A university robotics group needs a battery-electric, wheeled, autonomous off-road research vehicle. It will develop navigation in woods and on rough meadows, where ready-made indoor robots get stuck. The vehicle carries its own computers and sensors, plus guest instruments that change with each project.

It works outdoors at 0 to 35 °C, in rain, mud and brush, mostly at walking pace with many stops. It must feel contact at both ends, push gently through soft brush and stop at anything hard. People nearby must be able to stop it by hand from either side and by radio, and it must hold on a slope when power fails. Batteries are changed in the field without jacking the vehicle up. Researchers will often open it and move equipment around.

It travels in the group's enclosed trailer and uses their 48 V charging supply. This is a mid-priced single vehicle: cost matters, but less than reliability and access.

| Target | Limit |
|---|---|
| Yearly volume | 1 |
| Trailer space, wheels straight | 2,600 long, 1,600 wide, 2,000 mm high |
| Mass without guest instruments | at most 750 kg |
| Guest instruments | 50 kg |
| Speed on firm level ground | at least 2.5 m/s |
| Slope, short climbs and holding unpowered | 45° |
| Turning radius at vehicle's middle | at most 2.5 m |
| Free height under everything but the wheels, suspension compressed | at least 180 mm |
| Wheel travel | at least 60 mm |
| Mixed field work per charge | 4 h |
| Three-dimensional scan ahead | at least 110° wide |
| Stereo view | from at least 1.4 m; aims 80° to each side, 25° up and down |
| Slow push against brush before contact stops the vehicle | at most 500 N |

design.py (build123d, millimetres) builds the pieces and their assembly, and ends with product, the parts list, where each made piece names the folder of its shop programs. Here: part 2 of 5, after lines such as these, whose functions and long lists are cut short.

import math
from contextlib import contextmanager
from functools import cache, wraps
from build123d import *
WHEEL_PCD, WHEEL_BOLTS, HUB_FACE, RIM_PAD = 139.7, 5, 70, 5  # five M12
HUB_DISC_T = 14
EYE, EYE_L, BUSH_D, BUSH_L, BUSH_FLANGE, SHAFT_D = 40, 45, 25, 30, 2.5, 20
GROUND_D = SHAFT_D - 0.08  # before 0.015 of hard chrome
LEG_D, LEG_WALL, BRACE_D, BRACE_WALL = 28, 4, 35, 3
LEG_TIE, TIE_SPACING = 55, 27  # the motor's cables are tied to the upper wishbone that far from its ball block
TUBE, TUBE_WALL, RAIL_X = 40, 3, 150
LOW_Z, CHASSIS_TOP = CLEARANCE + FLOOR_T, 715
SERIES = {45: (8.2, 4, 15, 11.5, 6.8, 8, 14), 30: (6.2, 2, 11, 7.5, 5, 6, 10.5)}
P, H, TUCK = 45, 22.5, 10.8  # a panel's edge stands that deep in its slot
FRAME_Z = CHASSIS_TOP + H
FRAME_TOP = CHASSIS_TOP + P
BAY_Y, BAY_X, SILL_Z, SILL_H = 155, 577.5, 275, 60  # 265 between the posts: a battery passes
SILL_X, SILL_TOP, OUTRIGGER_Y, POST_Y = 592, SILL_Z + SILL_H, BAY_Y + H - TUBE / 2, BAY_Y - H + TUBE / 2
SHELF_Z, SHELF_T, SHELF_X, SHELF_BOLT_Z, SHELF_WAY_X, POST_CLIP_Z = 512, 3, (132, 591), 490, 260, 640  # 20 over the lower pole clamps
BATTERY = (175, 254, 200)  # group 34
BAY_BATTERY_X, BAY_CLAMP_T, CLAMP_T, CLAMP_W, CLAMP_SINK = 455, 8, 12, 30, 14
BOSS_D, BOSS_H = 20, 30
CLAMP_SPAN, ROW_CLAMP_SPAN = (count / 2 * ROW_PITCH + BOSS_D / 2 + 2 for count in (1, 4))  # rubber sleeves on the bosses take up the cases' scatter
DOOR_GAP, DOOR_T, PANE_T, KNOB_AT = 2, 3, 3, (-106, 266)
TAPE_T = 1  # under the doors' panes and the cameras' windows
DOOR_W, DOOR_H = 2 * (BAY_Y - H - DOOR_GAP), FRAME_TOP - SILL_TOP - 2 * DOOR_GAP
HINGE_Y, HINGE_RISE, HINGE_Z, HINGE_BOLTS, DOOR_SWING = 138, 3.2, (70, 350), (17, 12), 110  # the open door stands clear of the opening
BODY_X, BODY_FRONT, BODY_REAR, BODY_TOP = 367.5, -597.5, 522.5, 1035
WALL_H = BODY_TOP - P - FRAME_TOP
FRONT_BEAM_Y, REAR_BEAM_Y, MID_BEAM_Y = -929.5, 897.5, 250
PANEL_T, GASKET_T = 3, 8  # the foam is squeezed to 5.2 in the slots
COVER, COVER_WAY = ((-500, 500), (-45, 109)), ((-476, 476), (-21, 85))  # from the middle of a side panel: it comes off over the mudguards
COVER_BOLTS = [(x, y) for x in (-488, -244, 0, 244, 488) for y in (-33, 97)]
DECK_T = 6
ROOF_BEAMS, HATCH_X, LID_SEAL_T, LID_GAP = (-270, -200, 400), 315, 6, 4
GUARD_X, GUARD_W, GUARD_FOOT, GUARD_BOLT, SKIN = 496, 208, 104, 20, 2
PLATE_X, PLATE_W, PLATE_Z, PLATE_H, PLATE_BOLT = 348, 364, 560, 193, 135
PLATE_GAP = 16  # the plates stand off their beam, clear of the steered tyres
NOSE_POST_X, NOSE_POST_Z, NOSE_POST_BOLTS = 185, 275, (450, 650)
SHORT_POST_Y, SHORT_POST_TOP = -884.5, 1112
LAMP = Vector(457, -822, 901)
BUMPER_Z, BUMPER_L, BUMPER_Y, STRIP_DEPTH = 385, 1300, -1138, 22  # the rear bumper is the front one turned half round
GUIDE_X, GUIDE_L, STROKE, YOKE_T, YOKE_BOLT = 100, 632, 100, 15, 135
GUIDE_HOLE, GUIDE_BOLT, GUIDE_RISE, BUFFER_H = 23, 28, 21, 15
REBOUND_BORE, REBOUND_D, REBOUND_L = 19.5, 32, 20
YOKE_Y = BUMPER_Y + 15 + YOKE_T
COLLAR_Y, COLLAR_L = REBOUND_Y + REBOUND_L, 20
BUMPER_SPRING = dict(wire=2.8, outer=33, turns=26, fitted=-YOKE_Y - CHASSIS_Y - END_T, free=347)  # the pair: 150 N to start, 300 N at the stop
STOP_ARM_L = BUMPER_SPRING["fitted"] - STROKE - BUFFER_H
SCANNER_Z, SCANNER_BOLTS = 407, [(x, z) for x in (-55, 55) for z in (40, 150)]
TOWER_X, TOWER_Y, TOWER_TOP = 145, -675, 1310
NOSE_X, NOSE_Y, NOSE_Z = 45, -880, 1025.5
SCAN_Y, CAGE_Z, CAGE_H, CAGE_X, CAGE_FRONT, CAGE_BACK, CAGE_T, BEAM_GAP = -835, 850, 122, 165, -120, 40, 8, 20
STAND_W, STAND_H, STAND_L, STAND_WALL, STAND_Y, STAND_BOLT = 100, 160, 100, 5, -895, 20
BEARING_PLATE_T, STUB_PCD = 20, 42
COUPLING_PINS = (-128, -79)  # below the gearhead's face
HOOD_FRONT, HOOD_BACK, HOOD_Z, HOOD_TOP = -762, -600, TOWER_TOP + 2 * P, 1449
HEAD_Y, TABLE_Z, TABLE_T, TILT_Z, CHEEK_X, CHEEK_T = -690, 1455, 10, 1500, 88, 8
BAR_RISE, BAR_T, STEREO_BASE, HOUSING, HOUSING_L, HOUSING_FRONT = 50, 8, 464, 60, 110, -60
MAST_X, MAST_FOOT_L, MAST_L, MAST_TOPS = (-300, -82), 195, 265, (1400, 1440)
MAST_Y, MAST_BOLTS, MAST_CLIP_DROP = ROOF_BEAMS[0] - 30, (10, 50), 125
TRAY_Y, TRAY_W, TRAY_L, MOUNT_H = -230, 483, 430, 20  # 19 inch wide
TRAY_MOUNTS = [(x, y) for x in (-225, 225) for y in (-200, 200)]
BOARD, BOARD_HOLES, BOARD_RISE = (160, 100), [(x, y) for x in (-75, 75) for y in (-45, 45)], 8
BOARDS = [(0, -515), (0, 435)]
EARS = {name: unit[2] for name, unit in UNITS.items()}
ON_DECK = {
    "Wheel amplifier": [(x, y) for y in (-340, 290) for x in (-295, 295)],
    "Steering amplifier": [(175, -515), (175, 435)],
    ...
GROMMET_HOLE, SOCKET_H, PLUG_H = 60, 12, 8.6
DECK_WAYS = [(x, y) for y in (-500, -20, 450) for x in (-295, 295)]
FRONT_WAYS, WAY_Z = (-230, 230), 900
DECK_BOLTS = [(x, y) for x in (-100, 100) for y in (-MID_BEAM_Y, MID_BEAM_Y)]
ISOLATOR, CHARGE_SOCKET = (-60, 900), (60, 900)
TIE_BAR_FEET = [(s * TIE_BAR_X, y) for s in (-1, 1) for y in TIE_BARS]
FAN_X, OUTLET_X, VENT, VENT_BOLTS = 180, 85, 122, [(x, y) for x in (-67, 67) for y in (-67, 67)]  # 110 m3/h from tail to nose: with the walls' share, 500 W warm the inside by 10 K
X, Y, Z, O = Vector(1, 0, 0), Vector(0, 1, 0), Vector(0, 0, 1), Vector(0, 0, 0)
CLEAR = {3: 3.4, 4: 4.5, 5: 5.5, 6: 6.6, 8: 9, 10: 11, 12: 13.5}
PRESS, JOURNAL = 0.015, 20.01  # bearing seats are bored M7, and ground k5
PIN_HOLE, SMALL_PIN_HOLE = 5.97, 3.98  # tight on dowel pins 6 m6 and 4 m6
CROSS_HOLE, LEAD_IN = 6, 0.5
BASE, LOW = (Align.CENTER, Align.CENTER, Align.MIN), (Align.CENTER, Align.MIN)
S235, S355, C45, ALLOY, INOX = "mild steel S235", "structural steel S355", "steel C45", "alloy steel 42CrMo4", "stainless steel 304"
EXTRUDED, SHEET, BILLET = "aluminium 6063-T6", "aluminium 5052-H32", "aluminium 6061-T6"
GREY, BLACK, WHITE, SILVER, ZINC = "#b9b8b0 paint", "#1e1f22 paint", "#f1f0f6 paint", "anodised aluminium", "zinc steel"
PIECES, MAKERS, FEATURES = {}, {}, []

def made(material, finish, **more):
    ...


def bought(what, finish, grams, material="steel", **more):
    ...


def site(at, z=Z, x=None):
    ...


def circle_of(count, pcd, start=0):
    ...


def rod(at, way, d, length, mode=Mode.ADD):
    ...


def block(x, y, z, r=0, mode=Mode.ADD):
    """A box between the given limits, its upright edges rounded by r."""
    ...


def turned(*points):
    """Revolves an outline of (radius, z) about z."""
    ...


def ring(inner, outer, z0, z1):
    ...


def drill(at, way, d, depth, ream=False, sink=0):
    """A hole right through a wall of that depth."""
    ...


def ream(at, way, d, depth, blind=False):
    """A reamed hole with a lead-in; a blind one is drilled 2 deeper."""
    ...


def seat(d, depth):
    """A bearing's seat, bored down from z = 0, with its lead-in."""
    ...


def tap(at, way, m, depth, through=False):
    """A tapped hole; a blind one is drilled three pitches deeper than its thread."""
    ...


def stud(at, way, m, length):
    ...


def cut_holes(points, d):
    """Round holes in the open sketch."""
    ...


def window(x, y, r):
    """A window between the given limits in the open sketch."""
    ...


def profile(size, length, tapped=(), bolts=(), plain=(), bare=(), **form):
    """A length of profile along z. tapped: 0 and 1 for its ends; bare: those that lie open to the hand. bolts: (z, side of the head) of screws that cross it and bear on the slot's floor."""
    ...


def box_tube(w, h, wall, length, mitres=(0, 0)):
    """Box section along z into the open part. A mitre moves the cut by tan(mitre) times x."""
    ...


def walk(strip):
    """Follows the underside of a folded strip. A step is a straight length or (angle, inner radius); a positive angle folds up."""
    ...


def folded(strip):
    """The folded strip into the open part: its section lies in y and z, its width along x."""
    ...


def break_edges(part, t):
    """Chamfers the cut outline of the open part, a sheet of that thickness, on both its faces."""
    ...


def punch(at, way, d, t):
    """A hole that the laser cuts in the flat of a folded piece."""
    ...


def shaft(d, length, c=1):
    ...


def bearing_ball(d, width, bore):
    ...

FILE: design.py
@made(BILLET, "polished aluminium")
def make_hub_disc():
    with BuildPart() as part:
        turned((0, 0), (88, 0), (88, HUB_DISC_T - 1), (87, HUB_DISC_T), (29, HUB_DISC_T), (29, 24), (27, 26), (0, 26))
        tap(Z * 26, -Z, 12, 14)  # for a puller
        for x, y in circle_of(WHEEL_BOLTS, WHEEL_PCD):
            drill((x, y, HUB_DISC_T), -Z, CLEAR[12], HUB_DISC_T, sink=27)
    return part.part


# ---------------------------------------------------------------- Batteries

BATTERY_UNIT = "lithium iron phosphate battery 12.8 V 60 Ah, group 34, with management for four in series, 250 A for 10 s, charged at 14.4 V"
POLES, TERMINAL_R, FUSE_L = {"minus": (-55, -85), "plus": (-55, 85)}, 14, 36


@bought(BATTERY_UNIT, "#7d838c plastic", 7500, "PP")
def make_battery():
    w, l, h = BATTERY
    with BuildPart() as part:
        block((-w / 2, w / 2), (-l / 2, l / 2), (0, h - 20), 40)
    return part.part


@bought(BATTERY_UNIT, "#e3c21c plastic", 500, "PP")
def make_battery_top():
    w, l, h = BATTERY
    with BuildPart() as part:
        block((-w / 2, w / 2), (-l / 2, l / 2), (h - 20, h), 35)
        block((-w, w), (-CLAMP_W / 2 - 0.2, CLAMP_W / 2 + 0.2), (h - CLAMP_SINK, h), mode=Mode.SUBTRACT)  # hold-down recess
        for x, y in POLES.values():
            rod((x, y, h), Z, 18, 12)  # taper posts, the plus one the thicker
    return part.part


@bought("battery pole clamp in an insulating boot", "black plastic", 60, "PVC")
def make_pole_clamp():
    with BuildPart() as part:
        turned((9, 0), (TERMINAL_R, 0), (TERMINAL_R, 12), (TERMINAL_R - 2, 14), (0, 14), (0, 12), (9, 12))
    return part.part


@bought("battery pole clamp with 200 A terminal fuse, 58 V, in an insulating boot", "#a8342c plastic", 110, "PVC")
def make_pole_fuse():
    """On every plus pole, so that no lead or link is unfused. The lead leaves its far end."""
    with BuildPart() as part:
        with BuildSketch(), Locations((0, -FUSE_L / 2)):
            SlotCenterToCenter(FUSE_L, 2 * TERMINAL_R, rotation=90)
        extrude(amount=14)
        chamfer(part.faces().sort_by(Axis.Z)[-1].edges(), 2)
        rod(O, Z, 18, 12, Mode.SUBTRACT)
    return part.part


@made(S235, GREY)
def make_battery_boss():
    with BuildPart() as part:
        shaft(BOSS_D, BOSS_H, 0.5)
        tap(Z * BOSS_H, -Z, 8, 18)
    return part.part


@bought("rubber sleeve 19 x 25 x 30", "black rubber", 8, "rubber")
def make_boss_sleeve():
    with BuildPart() as part:
        ring(BOSS_D - 0.6, 25, 0, BOSS_H)
    return part.part


@bought("round spacer 20 x 30, M8 stud and socket", ZINC, 70)
def make_shelf_spacer():
    """It is unscrewed to let the upper battery slide out."""
    with BuildPart() as part:
        shaft(BOSS_D, BOSS_H, 0.5)
        stud(O, -Z, 8, 14)
        tap(Z * BOSS_H, -Z, 8, 18)
    return part.part


@made(S235, ZINC)
def make_bay_battery_clamp():
    """Its forked inner end slides out from under its bolt."""
    with BuildPart() as part:
        with BuildSketch():
            RectangleRounded(2 * CLAMP_SPAN + 24, CLAMP_W, 4)
            with Locations((-CLAMP_SPAN - 10, 0)):
                SlotCenterToCenter(20, CLEAR[8], mode=Mode.SUBTRACT)
        extrude(amount=BAY_CLAMP_T)
        drill((CLAMP_SPAN, 0, BAY_CLAMP_T), -Z, CLEAR[8], BAY_CLAMP_T)
    return part.part


@made(S235, ZINC)
def make_row_battery_clamp():
    with BuildPart() as part:
        with BuildSketch():
            RectangleRounded(2 * ROW_CLAMP_SPAN + 24, CLAMP_W, 4)
        extrude(amount=CLAMP_T)
        for x in (-ROW_CLAMP_SPAN, ROW_CLAMP_SPAN):
            drill((x, 0, CLAMP_T), -Z, CLEAR[8], CLAMP_T)
    return part.part


SHELF_HALF, SHELF_MID = BAY_Y - H - 0.2, sum(SHELF_X) / 2
SHELF = dict(t=SHELF_T, width=SHELF_X[1] - SHELF_X[0], start=(SHELF_T - SHELF_HALF, SHELF_Z - 36), heading=90, steps=[30, (-90, 3), 2 * SHELF_HALF - 12, (-90, 3), 30])


@made(S235, GREY)
def make_battery_shelf():
    """A channel that slides in between the posts; four screws in tapped holes carry it. x runs outward."""
    with BuildPart() as part:
        folded(SHELF)
        for x, s in ((x, s) for x in (RAIL_X, BAY_X) for s in (-1, 1)):
            punch((x - SHELF_MID, s * SHELF_HALF, SHELF_BOLT_Z), Y * -s, CLEAR[6], SHELF_T)
        punch((SHELF_WAY_X - SHELF_MID, 0, SHELF_Z), -Z, GROMMET_HOLE, SHELF_T)
        punch((BAY_BATTERY_X + CLAMP_SPAN - SHELF_MID, 0, SHELF_Z), -Z, CLEAR[8], SHELF_T)
    return part.part


def p_clip(d, m=6):
    """Its tab lies on z = 0 round the screw; the loop runs along y."""
    with BuildPart() as part:
        with BuildSketch(Plane.XZ):
            with Locations((CLIP_EYE[d].X, CLIP_EYE[d].Z)):
                Circle(d / 2 + 2)
            Polygon((-7, 0), (CLIP_EYE[d].X, 0), (CLIP_EYE[d].X, 2), (-7, 2), align=None)
            cut_holes([(CLIP_EYE[d].X, CLIP_EYE[d].Z)], d)
        extrude(amount=7, both=True)
        rod(O, Z, CLEAR[m], 2, Mode.SUBTRACT)
    return part.part


CLIP_EYE = {6: Vector(18, 0, 5.5), 11: Vector(16, 0, 8)}


@bought("rubber-lined cable clip 6, M4", "black plastic", 4, "stainless steel")
def make_mast_clip():
    return p_clip(6, 4)


@bought("rubber-lined cable clip 11, M6", "black plastic", 8, "stainless steel")
def make_lead_clip():
    return p_clip(11)


@bought("dual-clamp cable tie 13 wide, for a 28 tube and a 21 bundle", "black plastic", 9, "PA6")
def make_motor_tie():
    with BuildPart() as part:
        with BuildSketch():
            for x, d in ((0, LEG_D), (TIE_SPACING, 21)):
                with Locations((x, 0)):
                    Circle(d / 2 + 1.5)
                    Circle(d / 2, mode=Mode.SUBTRACT)
        extrude(amount=6.5, both=True)
    return part.part


# ---------------------------------------------------------------- Body frame: slotted profile; a screw crosses one length and enters the core of the next

INNER_W, INNER_L = 2 * BODY_X - P, BODY_REAR - BODY_FRONT - P
RAIL_FROM, RAIL_TO = FRONT_BEAM_Y + H, REAR_BEAM_Y - H
FRONT_BEAM_L, REAR_BEAM_L = 1062, 1120


def side_rail(side):
    """z runs from the tail to the nose, y is up."""
    bolts = [(RAIL_TO - y, X * side) for y in (TOWER_Y, -MID_BEAM_Y, MID_BEAM_Y)] + [(RAIL_TO - y, X * -side) for y in (-BAY_Y, BAY_Y)] + [(RAIL_TO - y, -Y) for y in (SHORT_POST_Y, BODY_FRONT, BODY_REAR)]
    return profile(P, RAIL_TO - RAIL_FROM, [0], bolts)


@made(EXTRUDED, SILVER)
def make_left_side_rail():
    return side_rail(1)


@made(EXTRUDED, SILVER)
def make_right_side_rail():
    return side_rail(-1)


@made(EXTRUDED, SILVER)
def make_front_beam():
    return profile(P, FRONT_BEAM_L, bolts=[(FRONT_BEAM_L / 2 + x, -X) for x in (-TOWER_X, TOWER_X)])


@made(EXTRUDED, SILVER)
def make_rear_beam():
    return profile(P, REAR_BEAM_L, bolts=[(REAR_BEAM_L / 2 + x, X) for x in (-BODY_X, BODY_X)], bare=[0, 1])


@made(EXTRUDED, SILVER)
def make_tower_beam():
    return profile(P, INNER_W, [0, 1], plain=[(INNER_W / 2 + x, Y) for x in (-TOWER_X, TOWER_X)])


@made(EXTRUDED, SILVER)
def make_deck_beam():
    return profile(P, INNER_W, [0, 1])


@made(EXTRUDED, SILVER)
def make_cross_beam():
    return profile(P, INNER_W)


@made(EXTRUDED, SILVER)
def make_mast_beam():
    return profile(P, INNER_W, bolts=[(INNER_W / 2 + x, -Y) for x in MAST_X])


@made(EXTRUDED, SILVER)
def make_nose_rail():
    return profile(P, TOWER_Y - H - RAIL_FROM, [0])


@made(EXTRUDED, SILVER)
def make_nose_post():
    return profile(P, CHASSIS_TOP - NOSE_POST_Z, bare=[0, 1])


@made(EXTRUDED, SILVER)
def make_short_post():
    return profile(P, SHORT_POST_TOP - FRAME_TOP, [0], bare=[1])


@made(EXTRUDED, SILVER)
def make_corner_post():
    return profile(P, WALL_H, [0, 1], quarter=True)


@made(EXTRUDED, SILVER)
def make_roof_rail():
    return profile(P, INNER_L, [0, 1], quarter=True)


@made(EXTRUDED, SILVER)
def make_roof_end():
    return profile(P, INNER_W, [0, 1], quarter=True)


@bought("corner connector for quarter-round profile 45", "#5d666c paint", 110, "zinc")
def make_corner_cap():
    with BuildPart() as part:
        with Locations((-H, -H, -H)):
            Sphere(P, rotation=(0, 0, 225))
        Box(P, P, P, mode=Mode.INTERSECT)
        for way in (X, Y, Z):
            rod(way * -H, way, CLEAR[8], 6, Mode.SUBTRACT)
            rod(way * (6 - H), way, 13.6, P, Mode.SUBTRACT)
    return part.part


@bought("end cap for profile 45", "#8d9197 plastic", 7, "PA6")
def make_end_cap():
    with BuildPart() as part:
        block((-H, H), (-H, H), (0, 4), 3)
        rod(O, -Z, SERIES[P][4] + 0.08, 9)  # a ribbed peg
    return part.part


@bought("die-cast angle bracket 42 x 42 for profile 45", "aluminium", 55, "aluminium")
def make_angle_bracket():
    with BuildPart() as part:
        with BuildSketch(Plane.XZ):
            Polygon((0, 0), (42, 0), (42, 6), (6, 42), (0, 42), align=None)
        extrude(amount=20, both=True)
        block((6, 50), (-16, 16), (6, 50), mode=Mode.SUBTRACT)
        rod(X * H, Z, CLEAR[6], 6, Mode.SUBTRACT)
        rod(Z * H, X, CLEAR[6], 6, Mode.SUBTRACT)
    return part.part


def panel_outline(width):
    """Its edges stand in the slots; its corners are cut back for the connectors."""
    with BuildSketch() as outline:
        Rectangle(width + 2 * TUCK, WALL_H - 1)
        Rectangle(width - 1, WALL_H + 2 * TUCK)
    return outline.sketch


def panel(width, ways=(), way_d=GROMMET_HOLE, vents=()):
    outline = panel_outline(width)
    with BuildPart() as part:
        with BuildSketch():
            add(outline)
            for x, z in ways:
                cut_holes([(x, z - FRAME_TOP - WALL_H / 2)], way_d)
            for x in vents:
                window((x - VENT / 2, x + VENT / 2), (-VENT / 2, VENT / 2), 3)
        extrude(amount=PANEL_T)
        for x, (u, v) in ((x, bolt) for x in vents for bolt in VENT_BOLTS):
            tap((x + u, v, PANEL_T), -Z, 4, PANEL_T, through=True)
    return part.part


def gasket(width):
    outline = panel_outline(width)
    with BuildPart() as part:
        with BuildSketch():
            add(outline)
            RectangleRounded(width - 20, WALL_H - 20, 6, mode=Mode.SUBTRACT)
        extrude(amount=GASKET_T)
    return part.part


@made(SHEET, WHITE)
def make_side_panel():
    blank = panel(INNER_L)
    with BuildPart() as part:
        add(blank)
        block(*COVER_WAY, (0, PANEL_T), 6, Mode.SUBTRACT)
        for x, y in COVER_BOLTS:
            drill((x, y, PANEL_T), -Z, 9, PANEL_T)  # for rivet nuts
    return part.part


@made(SHEET, WHITE)
def make_side_cover():
    """Opens the deck from the side, with the lid and its instruments in place."""
    with BuildPart() as part:
        block(*COVER, (0, PANEL_T), 6)
        for x, y in COVER_BOLTS:
            drill((x, y, PANEL_T), -Z, CLEAR[6], PANEL_T)
    return part.part


@made("foam", "#55585c rubber")
def make_side_cover_gasket():
    with BuildPart() as part:
        block(*COVER, (0, LID_SEAL_T), 6)  # squeezed by a third
        block(*COVER_WAY, (0, LID_SEAL_T), 6, Mode.SUBTRACT)
        for x, y in COVER_BOLTS:
            rod((x, y, 0), Z, 13, LID_SEAL_T, Mode.SUBTRACT)
    return part.part


@made(SHEET, WHITE)
def make_front_panel():
    return panel(INNER_W, [(x, WAY_Z) for x in FRONT_WAYS], vents=(-OUTLET_X, OUTLET_X))


@made(SHEET, WHITE)
def make_rear_panel():
    return panel(INNER_W, [(-x, z) for x, z in (ISOLATOR, CHARGE_SOCKET)], 24.5, (-FAN_X, FAN_X))


def louvre(depth):
    """A hood of slats that shed the rain, on z = 0, and the duct behind it, into the open part."""
    with BuildSketch() as flange:
        RectangleRounded(148, 148, 5)
        cut_holes(VENT_BOLTS, CLEAR[4])
    extrude(flange.sketch, 4)
    block((-60, 60), (-60, 60), (-depth, 14), 4)
    block((-56, 56), (-56, 56), (-depth, 14), 2, Mode.SUBTRACT)
    with BuildSketch(Plane.YZ) as slats:
        with GridLocations(14, 0, 7, 1):
            Polygon((-8, 13.5), (-5.5, 13.5), (8, 1), (5.5, 1), align=None)
    extrude(slats.sketch, 57, both=True)


@bought("filter fan 148, 24 V 7 W, 55 m3/h through its filters, IP54", "#d9d9de plastic", 650, "ABS")
def make_filter_fan():
    with BuildPart() as part:
        louvre(17)
        block((-60, 60), (-60, 60), (-55, -17), 4)
        rod(Z * -55, Z, 112, 38, Mode.SUBTRACT)
        rod(Z * -53, Z, 46, 32)
        with Locations(Z * -53.5), PolarLocations(0, 2, angular_range=180):
            Box(116, 3, 3)
        for d in (44, 62, 80, 98):
            ring(d - 2, d + 2, -55, -53.5)
    return part.part


@bought("outlet filter 148, IP54", "#d9d9de plastic", 200, "ABS")
def make_outlet_filter():
    with BuildPart() as part:
        louvre(17)
    return part.part


@made("foam", "#55585c rubber")
def make_side_gasket():
    return gasket(INNER_L)


@made("foam", "#55585c rubber")
def make_end_gasket():
    return gasket(INNER_W)


ROOF_LAP, AERIAL_AT, LID_RIB_X = 7, (-290, 462), 285
MAST_LEADS = [(x + side * CLIP_EYE[6].X, MAST_Y - 15 - CLIP_EYE[6].Z) for x, side in zip(MAST_X, (1, -1))]
ROOF_BOLTS = [(x, ROOF_BEAMS[0]) for x in (-200, 60, 290)]
PAYLOAD_X, PAYLOAD_W, LID_MID, LID_LAP = 100, 240, sum(ROOF_BEAMS[1:]) / 2, 16
LID_BOLTS = [(x, y) for x in (-290, -PAYLOAD_X, PAYLOAD_X, 290) for y in ROOF_BEAMS[1:]]
RAIL_BOLTS, PAYLOAD_BOLTS = ([(s * PAYLOAD_X, LID_MID + y) for s in (-1, 1) for y in rows] for rows in ((-170, 170), (-100, 0, 100)))
HANDLE_Y, HANDLE_X = (LID_MID - 220, LID_MID + 220), 50
HATCH = (-HATCH_X, HATCH_X), (ROOF_BEAMS[1] + H, ROOF_BEAMS[2] - H), 12
LID_RIB_L = ROOF_BEAMS[2] - ROOF_BEAMS[1] - P - 20


def roof_sheet(half_width, y0, y1, t, holes, hatch=True):
    with BuildPart() as part:
        with BuildSketch():
            with Locations((0, (y0 + y1) / 2)):
                RectangleRounded(2 * half_width, y1 - y0, 6)
            if hatch:
                window(*HATCH)
            for points, d in holes:
                cut_holes(points, d)
        extrude(amount=t)
    return part.part


@made(SHEET, WHITE)
def make_roof():
    holes = [(ROOF_BOLTS + LID_BOLTS, CLEAR[6]), ([(x, ROOF_BEAMS[0]) for x in MAST_X], CLEAR[8]), ([AERIAL_AT, *MAST_LEADS], 12.5)]
    return roof_sheet(INNER_W / 2 + ROOF_LAP, BODY_FRONT + H - ROOF_LAP, BODY_REAR - H + ROOF_LAP, PANEL_T, holes)


@made(SHEET, WHITE)
def make_lid():
    holes = [(LID_BOLTS, CLEAR[6]), (RAIL_BOLTS, CLEAR[4]), ([(s * HANDLE_X, y) for s in (-1, 1) for y in HANDLE_Y], CLEAR[5])]
    return roof_sheet(HATCH_X + 23, ROOF_BEAMS[1] - LID_LAP, ROOF_BEAMS[2] + LID_LAP, PANEL_T, holes, hatch=False)


@made(EXTRUDED, SILVER)
def make_payload_rail():
    """Spans the hatch, and is screwed to both roof beams through the lid's spacers: the sheet carries nothing."""
    length = ROOF_BEAMS[2] - ROOF_BEAMS[1] + 2 * LID_LAP
    return profile(30, length, bolts=[(z, -Y) for z in (LID_LAP, length - LID_LAP)], bare=[0, 1])


@made(BILLET, SILVER)
def make_payload_plate():
    with BuildPart() as part:
        with BuildSketch():
            RectangleRounded(PAYLOAD_W, PAYLOAD_W, 8)
        extrude(amount=DECK_T)
        for x, y in PAYLOAD_BOLTS:
            drill((x, y - LID_MID, DECK_T), -Z, CLEAR[4], DECK_T)
        for x, y in ((x, y) for x in (-50, 50) for y in (-100, 0, 100)):
            tap((x, y, DECK_T), -Z, 6, DECK_T, through=True)  # for instruments
    return part.part


@bought("bow handle, 100 between two M5 holes", "black plastic", 45, "aluminium")
def make_lid_handle():
    with BuildPart() as part:
        block((-HANDLE_X - 6, HANDLE_X + 6), (-6, 6), (0, 34))
        fillet(part.edges().filter_by(Axis.Y).group_by(Axis.Z)[-1], 14)
        block((6 - HANDLE_X, HANDLE_X - 6), (-6, 6), (0, 26), mode=Mode.SUBTRACT)
        for s in (-1, 1):
            tap((s * HANDLE_X, 0, 0), Z, 5, 11)
    return part.part


@made("foam", "#55585c rubber")
def make_lid_gasket():
    return roof_sheet(HATCH_X + 20, ROOF_BEAMS[1] - 14, ROOF_BEAMS[2] + 14, LID_SEAL_T, [(LID_BOLTS, 13)])  # squeezed by a third


@made(EXTRUDED, SILVER)
def make_lid_rib():
    return profile(30, LID_RIB_L)  # keeps the lid's side edges down on the gasket


@bought("spacer 11 x 6.4 x 4", "aluminium", 1, "aluminium")
def make_lid_spacer():
    with BuildPart() as part:
        ring(6.4, 11, 0, LID_GAP)
    return part.part


@made(SHEET, "aluminium")
def make_deck():
    """Floor of the body and heat sink of the amplifiers."""
    with BuildPart() as part:
        with BuildSketch():
            with Locations((0, (BODY_FRONT + BODY_REAR) / 2)):
                Rectangle(INNER_W + 28, INNER_L - 2)
                Rectangle(INNER_W - 2, INNER_L + 28)
            cut_holes(DECK_WAYS, GROMMET_HOLE)
            cut_holes(DECK_BOLTS, CLEAR[6])
        extrude(amount=DECK_T)
        for name, spots in ON_DECK.items():
            for x, y in ((x + u, y + v) for x, y in spots for u, v in EARS[name]):
                tap((x, y, DECK_T), -Z, 5, DECK_T, through=True)
        for x, y in [(x, y + TRAY_Y) for x, y in TRAY_MOUNTS] + TIE_BAR_FEET:
            tap((x, y, DECK_T), -Z, 6, DECK_T, through=True)
        for x, y in ((x + u, y + v) for x, y in BOARDS for u, v in BOARD_HOLES):
            tap((x, y, DECK_T), -Z, 3, DECK_T, through=True)
    return part.part


def grommet(wall):
    """Its membrane closes round each cable and grips it."""
    r = GROMMET_HOLE / 2
    with BuildPart() as part:
        turned((r - 6, -2.5), (r + 2, -2.5), (r + 3, 0), (r, 0), (r, wall), (r + 5, wall), (r + 4, wall + 3), (r - 6, wall + 3))
    return part.part


@bought("membrane cable entry 60 for a 6 mm wall", "black rubber", 15, "rubber")
def make_deck_grommet():
    return grommet(DECK_T)


@bought("membrane cable entry 60 for a 3 mm wall", "black rubber", 15, "rubber")
def make_wall_grommet():
    return grommet(PANEL_T)


# ---------------------------------------------------------------- Side bays, mudguards, front plates

HINGE_HOLES = [(HINGE_Y - HINGE_BOLTS[0], z + e * HINGE_BOLTS[1]) for z in HINGE_Z for e in (-1, 1)]
LATCH_HOLE, LATCH_DEPTH = 16.3, H - DOOR_T - SERIES[P][0] / 2  # the cam bears on the outer lip of the post's slot
BAY_ROOF_BOLTS = [(x, y) for x in (440, 525) for y in (-BAY_Y, BAY_Y)]


def bay_post(side, hinged):
    """Its outer face and the one toward the wheel have no slot."""
    blank = profile(P, FRAME_TOP - SILL_TOP, [0], plain=[(FRAME_Z - SILL_TOP, X)], closed=(0, 90 if side > 0 else 270))
    with BuildPart() as part:
        add(blank)
        tap((0, -side * (H - SERIES[P][3]), SHELF_BOLT_Z - SILL_TOP), Y * side, 6, 22)
        for _, z in HINGE_HOLES * hinged:
            tap((H, HINGE_Y + HINGE_BOLTS[0] - BAY_Y, DOOR_GAP + z), -X, 4, 8)
    return part.part


@made(EXTRUDED, SILVER)
def make_left_bay_post():
    return bay_post(1, hinged=True)


@made(EXTRUDED, SILVER)
def make_right_bay_post():
    return bay_post(-1, hinged=False)


@made(EXTRUDED, SILVER)
def make_bay_arm():
    return profile(P, BAY_X - BODY_X - P, [0, 1])


@made(SHEET, "aluminium")
def make_bay_roof():
    with BuildPart() as part:
        with BuildSketch():
            with Locations((GUARD_X, 0)):
                RectangleRounded(GUARD_W, 2 * BAY_Y + P, 3)
            cut_holes(BAY_ROOF_BOLTS, CLEAR[6])
        extrude(amount=SKIN)
    return part.part


def door_outline():
    """The door's frame, into the open sketch."""
    RectangleRounded(DOOR_W, DOOR_H, 3, align=LOW)
    window((-96, 96), (34, DOOR_H - 52), 4)
    for z in (17, DOOR_H - 26):
        window((-96, 96), (z - 3, z + 3), 2)  # the line along each rail
    with Locations(KNOB_AT):
        Circle(14)
        Circle(LATCH_HOLE / 2, mode=Mode.SUBTRACT)


@made(SHEET, SILVER)
def make_door_frame():
    with BuildPart() as part:
        with BuildSketch():
            door_outline()
        extrude(amount=DOOR_T)
        for x, y in HINGE_HOLES:
            tap((x, y, DOOR_T), -Z, 4, DOOR_T, through=True)
    return part.part


@made("foam", "#55585c rubber")
def make_door_tape():
    """Double-sided foam tape: it lets the pane grow and shrink on the frame."""
    with BuildPart() as part:
        with BuildSketch():
            door_outline()
            cut_holes(HINGE_HOLES, 5)
        extrude(amount=TAPE_T)
    return part.part


@made("acrylic", "clear")
def make_door_pane():
    with BuildPart() as part:
        with BuildSketch():
            RectangleRounded(DOOR_W, DOOR_H, 3, align=LOW)
            cut_holes([KNOB_AT], LATCH_HOLE + 0.7)
            cut_holes(HINGE_HOLES, 5)
        extrude(amount=PANE_T)
    return part.part


@made("foam", "#55585c rubber")
def make_door_strip():
    """The shut door presses it on the shelf's edge, which keeps the latch from rattling."""
    with BuildPart() as part:
        with BuildSketch():
            RectangleRounded(20, 30, 2)
        extrude(amount=3)
    return part.part


@made("acrylic", "#f1f0f6 plastic")
def make_door_sign():
    """It is cemented on the pane, and grows with it."""
    with BuildPart() as part:
        with BuildSketch():
            RectangleRounded(184, 105, 2)
        extrude(amount=PANE_T)
    return part.part


LATCH = "quarter-turn cam latch with ball knob 26, detents at both ends"


@bought(LATCH, "black plastic", 24, "PA6")
def make_door_knob():
    """z = 0 is the inner face of the door's frame, as for the other parts of the latch."""
    with BuildPart() as part:
        turned((0, -LATCH_DEPTH), (5, -LATCH_DEPTH), (5, 6.1), (7, 6.1), (6, 13), (13, 20), (13, 27), (8, 32), (0, 33))
        block((-3.5, 3.5), (-3.5, 3.5), (-LATCH_DEPTH - 4, -LATCH_DEPTH), 1)
        tap(Z * (-LATCH_DEPTH - 4), Z, 4, 10)
    return part.part


@bought(LATCH, "black plastic", 14, "zinc")
def make_latch_bush():
    with BuildPart() as part:
        rod(Z * DOOR_T, Z, 22, 3)
        rod(Z * DOOR_T, -Z, 16, DOOR_T + LATCH_DEPTH - 0.1)
        rod(Z * -LATCH_DEPTH, Z, 10.1, 30, Mode.SUBTRACT)
        FEATURES.append(dict(at=Z * DOOR_T, way=-Z, m=16, depth=14, male=True, pitch=1))
    return part.part


@bought("panel nut M16 x 1", ZINC, 5)
def make_latch_nut():
    with BuildPart() as part:
        hexagon(20, 0, 4)
        rod(O, Z, 16, 4, Mode.SUBTRACT)
        FEATURES.append(dict(at=O, way=Z, m=16, depth=4, pitch=1))
    return part.part


@bought(LATCH, ZINC, 18)
def make_latch_cam():
    with BuildPart() as part:
        with BuildSketch(Plane.XY.offset(-LATCH_DEPTH)):
            with Locations((-13, 0)):
                SlotCenterToCenter(26, 16)
            RectangleRounded(7.1, 7.1, 1, mode=Mode.SUBTRACT)
        extrude(amount=-4)
    return part.part


HINGE = "stainless stop hinge 40 x 52 x 2, opens 110 degrees"


def hinge_half(side, knuckles):
    """It lies on x = 0, with the pin along z, into the open part."""
    block((0, 2), sorted((side * HINGE_RISE, side * 26)), (-20, 20))
    for z0, z1 in knuckles:
        block((0, 2), sorted((0, side * HINGE_RISE)), (z0, z1))
        rod((HINGE_RISE, 0, z0), Z, 6, z1 - z0)
    for e in (-1, 1):
        rod((0, side * HINGE_BOLTS[0], e * HINGE_BOLTS[1]), X, CLEAR[4], 2, Mode.SUBTRACT)


@bought(HINGE, "stainless steel", 22, "stainless steel")
def make_hinge_leaf():
    with BuildPart() as part:
        hinge_half(1, [(-20, -10.1), (10.1, 20)])
        rod((HINGE_RISE, 0, -15), Z, 3, 30)
    return part.part


@bought(HINGE, "stainless steel", 18, "stainless steel")
def make_hinge_flap():
    with BuildPart() as part:
        hinge_half(-1, [(-10, 10)])
        with Locations(Pos(HINGE_RISE, 0, 0) * Rot(0, 0, -DOOR_SWING) * Pos(3 - HINGE_RISE, 5, 0)):
            Box(2, 8, 20)  # its tail comes to lie on the leaf
        rod((HINGE_RISE, 0, -10), Z, 3.1, 20, Mode.SUBTRACT)
    return part.part


def guard_strip(rise, end_y, end_z):
    """From under the bay's arm it leaves at the angle rise, and is rolled to land flat at end_y, end_z."""
    fall, radius = rise, 750
    for _ in range(8):
        strip = dict(t=SKIN, width=GUARD_W, start=(BAY_Y - 15, CHASSIS_TOP - SKIN), heading=0, steps=[40, (rise, 3), 16, (-rise - fall, radius), 16, (fall, 3), 42])
        (start, _), (end, _) = walk(strip)[3][0], walk(strip)[3][-1]
        chord = end - start + Vector(end_y, end_z) - walk(strip)[-1][0][0]
        fall = rise - 2 * math.degrees(math.atan2(chord.Y, chord.X))
        radius = chord.length / 2 / math.sin(math.radians(rise + fall) / 2)
    return {**strip, "notch": ((GUARD_W - GUARD_FOOT) / 2, 50)}


FRONT_GUARD = {**guard_strip(27, -FRONT_BEAM_Y - H, FRAME_TOP), "end_notch": (65, 56)}
REAR_GUARD = guard_strip(32, REAR_BEAM_Y - H - 2, CHASSIS_TOP - SKIN)


def mudguard(strip, end_y, end_z):
    with BuildPart() as part:
        folded(strip)
        (p, up), _ = walk(strip)[2]
        with Locations(site((0, p.X, p.Y), (0, up.X, up.Y), X) * Pos(0, strip["notch"][1] - 40 - math.radians(strip["steps"][1][0]) * 3.9, 0)):
            with Locations((-GUARD_W / 2, 0), (GUARD_W / 2, 0)):
                Box(2 * strip["notch"][0], 100, 100, align=(Align.CENTER, Align.MAX, Align.CENTER), mode=Mode.SUBTRACT)  # round the bay's post
        if "end_notch" in strip:
            (side, deep), (_, (p, up)) = strip["end_notch"], walk(strip)[4]
            with Locations(site((0, p.X, p.Y), (0, up.X, up.Y), X) * Pos(0, 42 + math.radians(strip["steps"][5][0]) * 3.9 - deep, 0)):
                with Locations((-GUARD_W / 2, 0), (GUARD_W / 2, 0)):
                    Box(2 * side, 100, 100, align=(Align.CENTER, Align.MIN, Align.CENTER), mode=Mode.SUBTRACT)  # to end with the front beam
        break_edges(part, SKIN)
        for x in (-GUARD_BOLT, GUARD_BOLT):
            punch((x, BAY_Y, CHASSIS_TOP - SKIN), Z, CLEAR[6], SKIN)
            punch((x, end_y, end_z), Z, CLEAR[6], SKIN)
    return part.part


@made(SHEET, "aluminium")
def make_front_mudguard():
    return mudguard(FRONT_GUARD, -FRONT_BEAM_Y, FRAME_TOP)


@made(SHEET, "aluminium")
def make_rear_mudguard():
    return mudguard(REAR_GUARD, REAR_BEAM_Y, CHASSIS_TOP - SKIN)


@made(SHEET, WHITE)
def make_front_plate():
    with BuildPart() as part:
        with BuildSketch():
            RectangleRounded(PLATE_W, PLATE_H, 3, align=LOW)
            cut_holes([(s * PLATE_BOLT, FRAME_Z - PLATE_Z) for s in (-1, 1)], CLEAR[6])
        extrude(amount=PANEL_T)
    return part.part


@bought("spacer 20 x 6.4 x 16", "aluminium", 12, "aluminium")
def make_plate_spacer():
    with BuildPart() as part:
        ring(6.4, 20, 0, PLATE_GAP)
    return part.part


LAMP_OUT, LAMP_BACK = LAMP.X - BODY_X - H, LAMP.Y - SHORT_POST_Y
LAMP_STRIP = dict(t=PANEL_T, width=60, start=(PANEL_T, -15), heading=90, steps=[LAMP_BACK + 15 - 3, (-90, 3), LAMP_OUT + 14])


@made(SHEET, SILVER)
def make_lamp_bracket():
    """y runs outward from the post, z toward the tail."""
    with BuildPart() as part:
        folded(LAMP_STRIP)
        for x in (-16, 16):
            punch((x, 0, 0), Y, CLEAR[6], PANEL_T)
        punch((0, LAMP_OUT, LAMP_BACK), Z, CLEAR[6], PANEL_T)
    return part.part


@bought("round work lamp 100, 24 V 18 W, with smoked lens", "#2b3034 plastic", 450, "aluminium")
def make_lamp():
    with BuildPart() as part:
        turned((0, 0), (22, 0), (38, 9), (47, 26), (48, 44), (51, 44), (51, 56), (46, 58), (45, 55), (28, 60), (0, 62))
        tap(O, Z, 6, 12)
    return part.part


STOP = "emergency stop station, two normally closed contacts, IP65"


@bought(STOP, "#e0b21a plastic", 220, "PC")
def make_stop_box():
    """z = 0 is the height of the beam's slot, y = 0 its face."""
    with BuildPart() as part:
        block((-38, 38), (0, 80), (10, 54), 8)
        block((-32, 32), (0, 3), (-H, 12))
        for x in (-32, 27):
            with BuildSketch(Plane.YZ.offset(x)):
                Polygon((0, -H), (3, -H), (70, 10), (0, 10), align=None)
            extrude(amount=5)
        for x in (-18, 18):
            rod((x, 0, 0), Y, CLEAR[6], 3, Mode.SUBTRACT)
        rod((0, 40, 54), Z, 28, 8)
    return part.part


@bought(STOP, "#c0202c plastic", 20, "PC")
def make_stop_button():
    with BuildPart() as part:
        turned((0, 0), (10, 0), (10, 10), (19, 13), (19, 24), (13, 29), (0, 30))
    return part.part


# ---------------------------------------------------------------- Bumpers and low scanners

APRON_BOLTS = (-60, 60)
APRON = dict(t=SKIN, width=270, start=(BUMPER_Y - 14, BUMPER_Z - 15 - SKIN), heading=0, steps=[24, (-90, 2), 58, (62, 2), 70], window=(105, 74, 128))


@made(EXTRUDED, "#6f7178 anodised aluminium")
def make_bumper_bar():
    return profile(30, BUMPER_L, bolts=[(BUMPER_L / 2 + x, X) for x in (-YOKE_BOLT, 0, YOKE_BOLT)])


@made(S355, ZINC)
def make_bumper_yoke():
    """Takes a push at the bar's end into the guide rods."""
    with BuildPart() as part:
        block((-YOKE_BOLT - 15, YOKE_BOLT + 15), (-17, 17), (0, YOKE_T), 4)
        drill(Z * YOKE_T, -Z, CLEAR[6], YOKE_T)
        for s in (-1, 1):
            drill((s * GUIDE_X, 0, YOKE_T), -Z, CLEAR[12], YOKE_T, sink=27)
            tap((s * YOKE_BOLT, 0, YOKE_T), -Z, 6, YOKE_T, through=True)
    return part.part


@bought("self-adhesive safety edge 38 x 22 x 1300, normally closed", "#3f4046 rubber", 900, "rubber")
def make_safety_edge():
    with BuildPart() as part:
        with BuildSketch():
            with BuildLine():
                Polyline((4, 19), (0, 19), (0, -19), (4, -19))
                ThreePointArc((4, -19), (STRIP_DEPTH, 0), (4, 19))
            make_face()
        extrude(amount=BUMPER_L)
    return part.part


@bought("end cap for profile 30", "black plastic", 3, "PA6")
def make_bumper_cap():
    with BuildPart() as part:
        block((-15, 15), (-15, 15), (0, 3), 2)
        rod(O, -Z, SERIES[30][4] + 0.08, 9)  # a ribbed peg
    return part.part


@made(SHEET, "#d6d0c2 paint")
def make_bumper_apron():
    with BuildPart() as part:
        folded(APRON)
        half, first, last = APRON["window"]
        steps = walk(APRON)
        top, (p, up) = steps[2][0][0].Y - (first - 24 - math.pi / 2 * 2.76), steps[4][0]
        end = p + up.rotate(Axis.Z, -90) * (last - 82 - math.radians(152) * 2.76)
        with BuildSketch(Plane.YZ):
            Polygon((p.X - 10, top), (p.X + 10, top), tuple(end + up * 10)[:2], tuple(end - up * 10)[:2], (p.X - 10, p.Y - 12), align=None)
        extrude(amount=half, both=True, mode=Mode.SUBTRACT)
        for x in APRON_BOLTS:
            punch((x, BUMPER_Y, BUMPER_Z - 15), -Z, CLEAR[4], SKIN)
    return part.part


COLLAR_AT = COLLAR_Y + COLLAR_L / 2 - YOKE_Y
GUIDE = "self-aligning flange bearing 20 for a sliding shaft, PTFE-lined ball, tilts 8 degrees"

@bought(GUIDE, "#33363b paint", 70, "aluminium")
def make_guide_flange():
    with BuildPart() as part:
        with BuildSketch():
            SlotCenterToCenter(2 * GUIDE_BOLT, 20)
            cut_holes([(s * GUIDE_BOLT, 0) for s in (-1, 1)], CLEAR[6])
        extrude(amount=6)
        rod(O, Z, 42, GUIDE_RISE - 3)
        rod(O, Z, 28, GUIDE_RISE, Mode.SUBTRACT)
        with Locations(Z * (GUIDE_RISE - 10)):
            Sphere(16.55, mode=Mode.SUBTRACT)
    return part.part


@bought(GUIDE, "bronze", 70, "bronze")
def make_guide_ball():
    with BuildPart() as part:
        bearing_ball(33, 20, SHAFT_D)
    return part.part


@bought("rubber buffer 25 x 15 with M6 stud", "black rubber", 16, "rubber")
def make_buffer():
    with BuildPart() as part:
        rod(O, Z, 25, BUFFER_H)
        stud(O, -Z, 6, 10)
    return part.part


@bought(f"polyurethane buffer ring {REBOUND_BORE} x {REBOUND_D} x {REBOUND_L}, 80 Shore A", "black rubber", 12, "rubber")
def make_rebound_buffer():
    """It grips the guide rod against the stop collar, and catches the bumper when that springs back."""
    with BuildPart() as part:
        ring(REBOUND_BORE, REBOUND_D, 0, REBOUND_L)
    return part.part


@made(ALLOY, "chrome")
def make_guide_rod():
    with BuildPart() as part:
        shaft(GROUND_D, GUIDE_L, 0.5)
        tap(O, Z, 12, 26)
        drill((SHAFT_D / 2, 0, COLLAR_AT), -X, CROSS_HOLE, SHAFT_D)
    return part.part


@made(INOX, "stainless steel")
def make_stop_collar():
    with BuildPart() as part:
        turned((10, 0), (15, 0), (16, 1), (16, COLLAR_L - 1), (15, COLLAR_L), (10, COLLAR_L))
        drill((16, 0, COLLAR_L / 2), -X, CROSS_HOLE, 32)
    return part.part


@made(INOX, "stainless steel")
def make_bumper_spring():
    with BuildPart() as part:
        ring(BUMPER_SPRING["outer"] - 2 * BUMPER_SPRING["wire"], BUMPER_SPRING["outer"], 0, BUMPER_SPRING["fitted"])
    return part.part


TRAVEL_SENSOR = "linear potentiometer 125 mm, 5 kOhm, with two normally closed switches at 70 mm, IP67"


@bought(TRAVEL_SENSOR, "#33363b paint", 130, "aluminium")
def make_travel_sensor():
    with BuildPart() as part:
        with BuildSketch():
            SlotOverall(54, 24)
            cut_holes([(-20, 0), (20, 0)], CLEAR[5])
        extrude(amount=4)
        rod(O, -Z, 20, 160)
        rod(Z * 4, -Z, 6.1, 150, Mode.SUBTRACT)
    return part.part


@bought(TRAVEL_SENSOR, "chrome", 60)
def make_travel_rod():
    with BuildPart() as part:
        rod(O, Z, 14, 24)
        rod(O, Z, 6, BUMPER_SPRING["fitted"] + 35)
        tap(O, Z, 6, 15)
    return part.part


@made(BILLET, SILVER)
def make_bumper_arm():
    """With its buffer it ends the stroke, and leads a hard hit from the yoke into the chassis."""
    length = STOP_ARM_L
    with BuildPart() as part:
        shaft(30, length)
        tap(O, Z, 12, 26)
        tap(Z * length, -Z, 6, 16)
    return part.part


LOW_SCANNER = "planar laser scanner 180 degrees, outdoor case 155 x 156 x 185, 24 V 20 W"


@bought(LOW_SCANNER, "#b4b2a6 paint", 4300, "aluminium")
def make_low_scanner():
    """Its back is y = 0."""
    with BuildPart() as part:
        block((-77.5, 77.5), (-156, 0), (0, 185), 6)
        chamfer(part.edges().filter_by(Axis.X).group_by(Axis.Z)[-1].sort_by(Axis.Y)[0], 4)
        block((-68, 68), (-160, -70), (14, 106), mode=Mode.SUBTRACT)
        block((-80, 80), (-144, -70), (14, 106), mode=Mode.SUBTRACT)
        rod((-77.5, -35, 130), -X, 22, 14)  # plug
        for x, z in SCANNER_BOLTS:
            tap((x, 0, z), -Y, 8, 12)
    return part.part


@bought(LOW_SCANNER, "#141617 plastic", 200, "PC")
def make_scanner_window():
    with BuildPart() as part:
        with Locations((0, -70, 14)):
            Cone(62, 72, 92, align=BASE)
        split(bisect_by=Plane.XZ.offset(70))
    return part.part


# ---------------------------------------------------------------- Tower

TOWER_GAP, NOSE_BEAM_L, TOP_BEAM_L = 2 * TOWER_X - P, TOWER_Y - NOSE_Y - P, 220
NOSE_TOP, UPPER_BEARING_Z = NOSE_Z + H, NOSE_Z - H - BEARING_PLATE_T
PLATE_REAR_BOLT = 45


@made(EXTRUDED, SILVER)
def make_tower_post():
    return profile(P, TOWER_TOP - FRAME_TOP, [0, 1], [(NOSE_Z - FRAME_TOP, X)])


@made(EXTRUDED, SILVER)
def make_tower_rung():
    return profile(P, TOWER_GAP, [0, 1], [(TOWER_GAP / 2 + x, X) for x in (-NOSE_X, NOSE_X)])


@made(EXTRUDED, SILVER)
def make_tower_cap():
    return profile(P, 2 * TOWER_X + P, plain=[(H, Y), (2 * TOWER_X + H, Y)], bare=[1])


@made(EXTRUDED, SILVER)
def make_top_beam():
    return profile(P, TOP_BEAM_L, [0], [(TOWER_Y - HOOD_FRONT, Y)])


@made(EXTRUDED, SILVER)
def make_nose_beam():
    return profile(P, NOSE_BEAM_L, [0, 1])


@made(EXTRUDED, SILVER)
def make_nose_end():
    middle = NOSE_X + H
    return profile(P, 2 * middle, bolts=[(middle + x, -X) for x in (-NOSE_X, NOSE_X)], plain=[(middle + x, Y) for x in (-STAND_BOLT, STAND_BOLT)])


def bearing_plate(x, y, holes):
    with BuildPart() as part:
        block(x, y, (-BEARING_PLATE_T, 0), 6)
        seat(42, 12)  # bearing 6004
        rod(O, -Z, 37, BEARING_PLATE_T, Mode.SUBTRACT)
        for u, v, m in holes:
            drill((u, v, 0), -Z, CLEAR[m], BEARING_PLATE_T)
    return part.part


FOOT_BOLTS = [(x, y) for x in (-TOWER_X, TOWER_X) for y in (-20, 20)]


@made(BILLET, "#33363b anodised aluminium")
def make_lower_bearing_plate():
    return bearing_plate((-TOWER_X - 15, TOWER_X + 15), (-35, 35), [(x, y, 6) for x, y in FOOT_BOLTS])


@made(BILLET, "#33363b anodised aluminium")
def make_upper_bearing_plate():
    return bearing_plate((-60, 60), (-60, 60), [(s * NOSE_X, PLATE_REAR_BOLT, 6) for s in (-1, 1)] + [(s * STAND_BOLT, NOSE_Y - SCAN_Y, 8) for s in (-1, 1)])


GEAR_BOLTS, STEREO_BOLTS = [(x, y) for x in (-24, 24) for y in (-24, 24)], (-9, 7)
STEREO_AT = (STAND_Y + 20, NOSE_TOP + 32)


@made(EXTRUDED, SILVER)
def make_drive_stand():
    """z runs from its front toward the tail; y is down."""
    top, axis = -STAND_H / 2, SCAN_Y - STAND_Y
    with BuildPart() as part:
        box_tube(STAND_W, STAND_H, STAND_WALL, STAND_L)
        drill((0, -top, axis), -Y, 22, STAND_WALL)
        for x, y in GEAR_BOLTS:
            drill((x, top, axis + y), Y, CLEAR[5], STAND_WALL)
        for s in (-1, 1):
            drill((s * STAND_BOLT, -top, NOSE_Y - STAND_Y), -Y, CLEAR[8], STAND_WALL)
        for y in STEREO_BOLTS:
            drill((STAND_W / 2, -top + NOSE_TOP - STEREO_AT[1], STEREO_AT[0] + y - STAND_Y), -X, CLEAR[4], STAND_WALL)
    return part.part


@bought("compact stereo camera, 60 mm base, 12 V 3 W", "#e8e8ea paint", 180, "aluminium")
def make_stereo_camera():
    half = STAND_W / 2 - STAND_WALL
    with BuildPart() as part:
        block((2 - half, half), (-16, 14), (-15, 15))
        for s in (-1, 1):
            rod((s * 30, -16, 0), -Y, 20, 4)
            rod((s * 30, -20, 0), Y, 15, 2, Mode.SUBTRACT)
        for y in STEREO_BOLTS:
            tap((half, y, 0), -X, 4, 8)
    return part.part


PAN_DRIVE = "right-angle servo gearmotor 24 V 60 W, 100:1, 8 N m, with encoder and index switch"


@bought(PAN_DRIVE, "aluminium", 600, "aluminium")
def make_pan_gearhead():
    """z = 0 is its mounting face."""
    with BuildPart() as part:
        block((-32, 32), (-32, 32), (-58, 0), 5)
        rod(Z * -58, Z, 30.1, 50, Mode.SUBTRACT)
        for x, y in GEAR_BOLTS:
            tap((x, y, 0), -Z, 5, 10)
    return part.part


@bought(PAN_DRIVE, "#17191c paint", 1000)
def make_pan_motor():
    with BuildPart() as part:
        rod((0, 32, -29), Y, 44, 50)
        rod((0, 82, -29), Y, 55, 95)
        rod((0, 177, -29), Y, 48, 20)
    return part.part


@bought(PAN_DRIVE, "steel", 200)
def make_pan_output():
    with BuildPart() as part:
        turned((0, -92), (8.5, -92), (9, -91.5), (9, -58), (15, -58), (15, -8.2), (0, -8.2))
        rod((0, -9, COUPLING_PINS[1]), Y, CROSS_HOLE, 18, Mode.SUBTRACT)
    return part.part


@bought("bellows coupling 18 x 18, 30 N m, no backlash, takes 0.5 of offset, hubs cross-pinned", "stainless steel", 190, "stainless steel")
def make_pan_coupling():
    folds = [(r, z + rise) for z in range(-112, -92, 5) for r, rise in ((16, 0), (19, 1.5), (19, 3.5))]
    with BuildPart() as part:
        turned((9.6, -142), (16, -142), *folds, (16, -92), (16, -66), (9.6, -66), (9.02, -66.6), (9.02, -141.4))
        for z in COUPLING_PINS:
            rod((0, -16, z), Y, CROSS_HOLE, 32, Mode.SUBTRACT)
    return part.part


# ---------------------------------------------------------------- Scanner cradle; -y is the way it looks

WALL_T = 10
WALL_BOLTS = [(s * (CAGE_X - WALL_T / 2), y) for s in (-1, 1) for y in (CAGE_FRONT + 30, CAGE_BACK - 30)]
GUARD_BOLTS = (40, 130)
SCANNER_FEET, BOX_FEET = [(x, y) for x in (45, 100) for y in (-90, -40)], [(-125, -55), (-65, -55)]
STUB_BOLTS, STUB_PINS = circle_of(4, STUB_PCD, 45), circle_of(2, STUB_PCD)  # the stubs are trued in line on the bare cradle; each pin hole is then drilled and reamed through flange and plate together


def cradle_deck(feet):
    with BuildPart() as part:
        with BuildSketch():
            with Locations((0, CAGE_FRONT)):
                RectangleRounded(2 * CAGE_X, CAGE_BACK - CAGE_FRONT, 2, align=LOW)
            window((-BEAM_GAP, BEAM_GAP), (CAGE_FRONT - 10, -36), 5)  # the scan plane passes here
        extrude(amount=CAGE_T)
        for x, y in WALL_BOLTS + feet:
            drill((x, y, CAGE_T), -Z, CLEAR[5], CAGE_T)
        for x, y in STUB_BOLTS:
            tap((x, y, CAGE_T), -Z, 5, CAGE_T, through=True)
        for x, y in STUB_PINS:
            ream((x, y, CAGE_T), -Z, SMALL_PIN_HOLE, CAGE_T)
        for x in (s * u for s in (-1, 1) for u in GUARD_BOLTS):
            tap((x, CAGE_FRONT, CAGE_T / 2), Y, 4, 10)
    return part.part


@made(BILLET, "#33363b anodised aluminium")
def make_cradle_floor():
    return cradle_deck(SCANNER_FEET + BOX_FEET)


@made(BILLET, "#33363b anodised aluminium")
def make_cradle_roof():
    return cradle_deck([])


@made(BILLET, "#3f86e0 paint")
def make_cradle_wall():
    height = CAGE_H - 2 * CAGE_T
    with BuildPart() as part:
        Box(CAGE_BACK - CAGE_FRONT, height, WALL_T, align=BASE)
        for _, y in WALL_BOLTS[:2]:
            for s in (-1, 1):
                tap((y - (CAGE_FRONT + CAGE_BACK) / 2, s * height / 2, WALL_T / 2), Y * -s, 5, 12)
    return part.part


@made(SHEET, SILVER)
def make_cradle_guard():
    with BuildPart() as part:
        with BuildSketch():
            with Locations(((CAGE_X + BEAM_GAP) / 2, 0)):
                RectangleRounded(CAGE_X - BEAM_GAP, CAGE_H + 8, 4)
            window((BEAM_GAP + 18, CAGE_X - 18), (15 - CAGE_H / 2, CAGE_H / 2 - 15), 3)
            cut_holes([(x, s * (CAGE_H - CAGE_T) / 2) for x in GUARD_BOLTS for s in (-1, 1)], CLEAR[4])
        extrude(amount=PANEL_T)
    return part.part


def stub_shaft(reach, tail, play=0, journal=JOURNAL):
    """From its flange: a shoulder for the bearing's inner ring, the seat, and the tail that the drive takes."""
    shoulder, seat, r = reach - play, reach + 12, journal / 2
    end = [(9, seat), (9, tail - 1), (8, tail), (0, tail)] if tail else [(0, seat)]
    with BuildPart() as part:
        turned((0, 0), (28, 0), (28, 5), (13, 5), (13, shoulder), (r, shoulder), (r, seat - 0.5), (9.5, seat), *end)
        for x, y in STUB_BOLTS:
            drill((x, y, 5), -Z, CLEAR[5], 5)
        for x, y in STUB_PINS:
            ream((x, y, 5), -Z, SMALL_PIN_HOLE, 5)
        if tail:
            drill((0, 9, NOSE_TOP + STAND_H - STAND_WALL + COUPLING_PINS[0] - CAGE_Z - CAGE_H), -Y, CROSS_HOLE, 18)
    return part.part


@made(INOX, "stainless steel")
def make_lower_stub():
    return stub_shaft(CAGE_Z - FRAME_TOP - BEARING_PLATE_T, 0)


@made(INOX, "stainless steel")
def make_upper_stub():
    return stub_shaft(UPPER_BEARING_Z - CAGE_Z - CAGE_H, NOSE_TOP + 45 - CAGE_Z - CAGE_H, play=1.5, journal=19.97)  # a slip fit: the lower bearing alone sets the height


PAN_SCANNER = "laser scanner 270 degrees, 102 x 105 x 152, 24 V 8 W"


@bought(PAN_SCANNER, "#dcb81c paint", 1000, "aluminium")
def make_pan_scanner():
    with BuildPart() as part:
        with BuildSketch(Plane.YZ.offset(16)):
            with Locations((-62, 51)):
                RectangleRounded(105, 102, 22)
        extrude(amount=97)
        fillet(part.faces().sort_by(Axis.X)[-1].edges(), 8)
        block((34, 62), (-116, -113), (36, 66))  # display
        for x, y in SCANNER_FEET:
            tap((x, y, 0), Z, 5, 10)
    return part.part


@bought(PAN_SCANNER, "#101113 plastic", 150, "PC")
def make_optics_hood():
    with BuildPart() as part:
        with Locations(site((16, -66, 51), -X)):
            Cone(40, 47, 50, align=BASE)
    return part.part


@bought(PAN_SCANNER, "#34466a plastic", 80, "PBT")
def make_system_plug():
    with BuildPart() as part:
        block((113, 150), (-104, -20), (10, 92), 4)
    return part.part


@bought("serial-to-Ethernet interface box 24 V 3 W, IP65", "#3a414c paint", 700, "aluminium")
def make_interface_box():
    with BuildPart() as part:
        block((-150, -42), (-95, 0), (0, 100), 6)
        for x, y in BOX_FEET:
            tap((x, y, 0), Z, 5, 10)
    return part.part


# ---------------------------------------------------------------- Hood and camera head

HOOD_L, TRAY_RISE = HOOD_BACK - HOOD_FRONT, HOOD_TOP - HOOD_Z - SKIN - 1
HEAD_TRAY = dict(t=PANEL_T, width=HOOD_L - 8, start=(-TOWER_X - H, TRAY_RISE), heading=-90, steps=[TRAY_RISE - 6, (90, 3), 2 * TOWER_X + P - 12, (90, 3), TRAY_RISE - 6])
HOOD = dict(t=SKIN, width=2 * TOWER_X + P, start=(HOOD_FRONT, HOOD_Z - P - 2), heading=90, steps=[HOOD_TOP - HOOD_Z + P - 2, (-90, 2), HOOD_L - 4, (-90, 2), HOOD_TOP - HOOD_Z - 5])
HOOD_MID = (HOOD_FRONT + HOOD_BACK) / 2
TRAY_BOLTS = [(x, y) for x in (-TOWER_X, TOWER_X) for y in (HOOD_MID - 55, HOOD_MID + 55)]
SERVO_BOLTS, TABLE_BOLTS = circle_of(4, 96, 45), circle_of(4, 34, 45)
TILT_FEET, CHEEK_BOLTS = [(x, y) for x in (-30, 30) for y in (-38, 38)], [(0, -12), (0, 12)]
BAR_BOLTS, CAMERA_BOLTS, RIB_BOLTS, BACK_BOLT = (-22, 22), (-14, 2), (-50, 50), 43
CAMERA_REAR, PLUG_L, BUSH_HOLE = 8, 28, 20  # the plug has room behind the camera, and passes the hole in the back


@made(SHEET, "#9c9da6 paint")
def make_head_tray():
    """y runs across the vehicle, x toward the nose."""
    with BuildPart() as part:
        folded(HEAD_TRAY)
        break_edges(part, PANEL_T)
        punch((HOOD_MID - HEAD_Y, 0, 0), Z, 72, PANEL_T)
        for x, y in TRAY_BOLTS:
            punch((HOOD_MID - y, x, 0), Z, CLEAR[6], PANEL_T)
        for x, y in SERVO_BOLTS:
            punch((HOOD_MID - HEAD_Y + x, y, 0), Z, CLEAR[5], PANEL_T)
    return part.part


@made(SHEET, WHITE)
def make_hood():
    with BuildPart() as part:
        folded(HOOD)
        break_edges(part, SKIN)
        punch((0, HEAD_Y, HOOD_TOP), -Z, 56, SKIN)
        for x in (-TOWER_X, TOWER_X):
            punch((x, HOOD_FRONT, HOOD_Z - H), -Y, CLEAR[8], SKIN)
    return part.part


HEAD_PAN = "rotary servo actuator 24 V 20 W, strain wave gear 100:1, 5 N m, crossed roller bearing, encoder"
HEAD_TILT = "tilt servo actuator 24 V 20 W, worm gear 100:1, 5 N m, through shaft, encoder"


@bought(HEAD_PAN, "#2f4f7c paint", 800, "aluminium")
def make_head_servo():
    with BuildPart() as part:
        block((-42, 42), (-42, 42), (0, 5), 6)
        rod(Z * -44, Z, 70, 80)
        rod(Z * 6, Z, 50.1, 30, Mode.SUBTRACT)
        for x, y in SERVO_BOLTS:
            rod((x, y, 0), Z, CLEAR[5], 5, Mode.SUBTRACT)
    return part.part


@bought(HEAD_PAN, "steel", 250)
def make_head_flange():
    top = TABLE_Z - HOOD_Z - PANEL_T
    with BuildPart() as part:
        rod(Z * 6.1, Z, 50, top - 6.1)
        for x, y in TABLE_BOLTS:
            tap((x, y, top), -Z, 5, 10)
    return part.part


@made(BILLET, "#6f7178 anodised aluminium")
def make_pan_table():
    with BuildPart() as part:
        shaft(130, TABLE_T)
        for x, y in TABLE_BOLTS:
            drill((x, y, TABLE_T), -Z, CLEAR[5], TABLE_T, sink=11.4)
        for x, y in TILT_FEET:
            tap((x, y, TABLE_T), -Z, 5, TABLE_T, through=True)
    return part.part


@bought(HEAD_TILT, "#8b8a92 paint", 850, "aluminium")
def make_tilt_servo():
    """Its origin is on the tilt axis."""
    foot = TABLE_Z + TABLE_T - TILT_Z
    with BuildPart() as part:
        block((-42, 42), (-46, 46), (foot, foot + 4), 6)
        block((-26, 26), (-30, 30), (foot, 27), 4)
        rod(X * -72, X, 50, 144)
        rod(X * -72, X, 20.1, 144, Mode.SUBTRACT)
        for x, y in TILT_FEET:
            rod((x, y, foot), Z, CLEAR[5], 4, Mode.SUBTRACT)
    return part.part


@bought(HEAD_TILT, "#17191c paint", 350)
def make_tilt_shaft():
    with BuildPart() as part:
        rod(X * -CHEEK_X, X, 20, 2 * CHEEK_X)
        for s in (-1, 1):
            rod(X * s * CHEEK_X, X * -s, 40, CHEEK_X - 72.2)
            for y, z in CHEEK_BOLTS:
                tap((s * CHEEK_X, y, z), X * -s, 5, 10)
    return part.part


@made(BILLET, SILVER)
def make_tilt_cheek():
    with BuildPart() as part:
        with BuildSketch() as outline:
            Polygon((-22, -22), (22, -22), (32, BAR_RISE - 16), (32, BAR_RISE), (-32, BAR_RISE), (-32, BAR_RISE - 16), align=None)
            fillet(outline.vertices().group_by(Axis.Y)[0], 18)
        extrude(amount=CHEEK_T)
        for x, y in CHEEK_BOLTS:
            drill((x, y, CHEEK_T), -Z, CLEAR[5], CHEEK_T)
        for x in BAR_BOLTS:
            tap((x, BAR_RISE, CHEEK_T / 2), -Y, 4, 10)
    return part.part
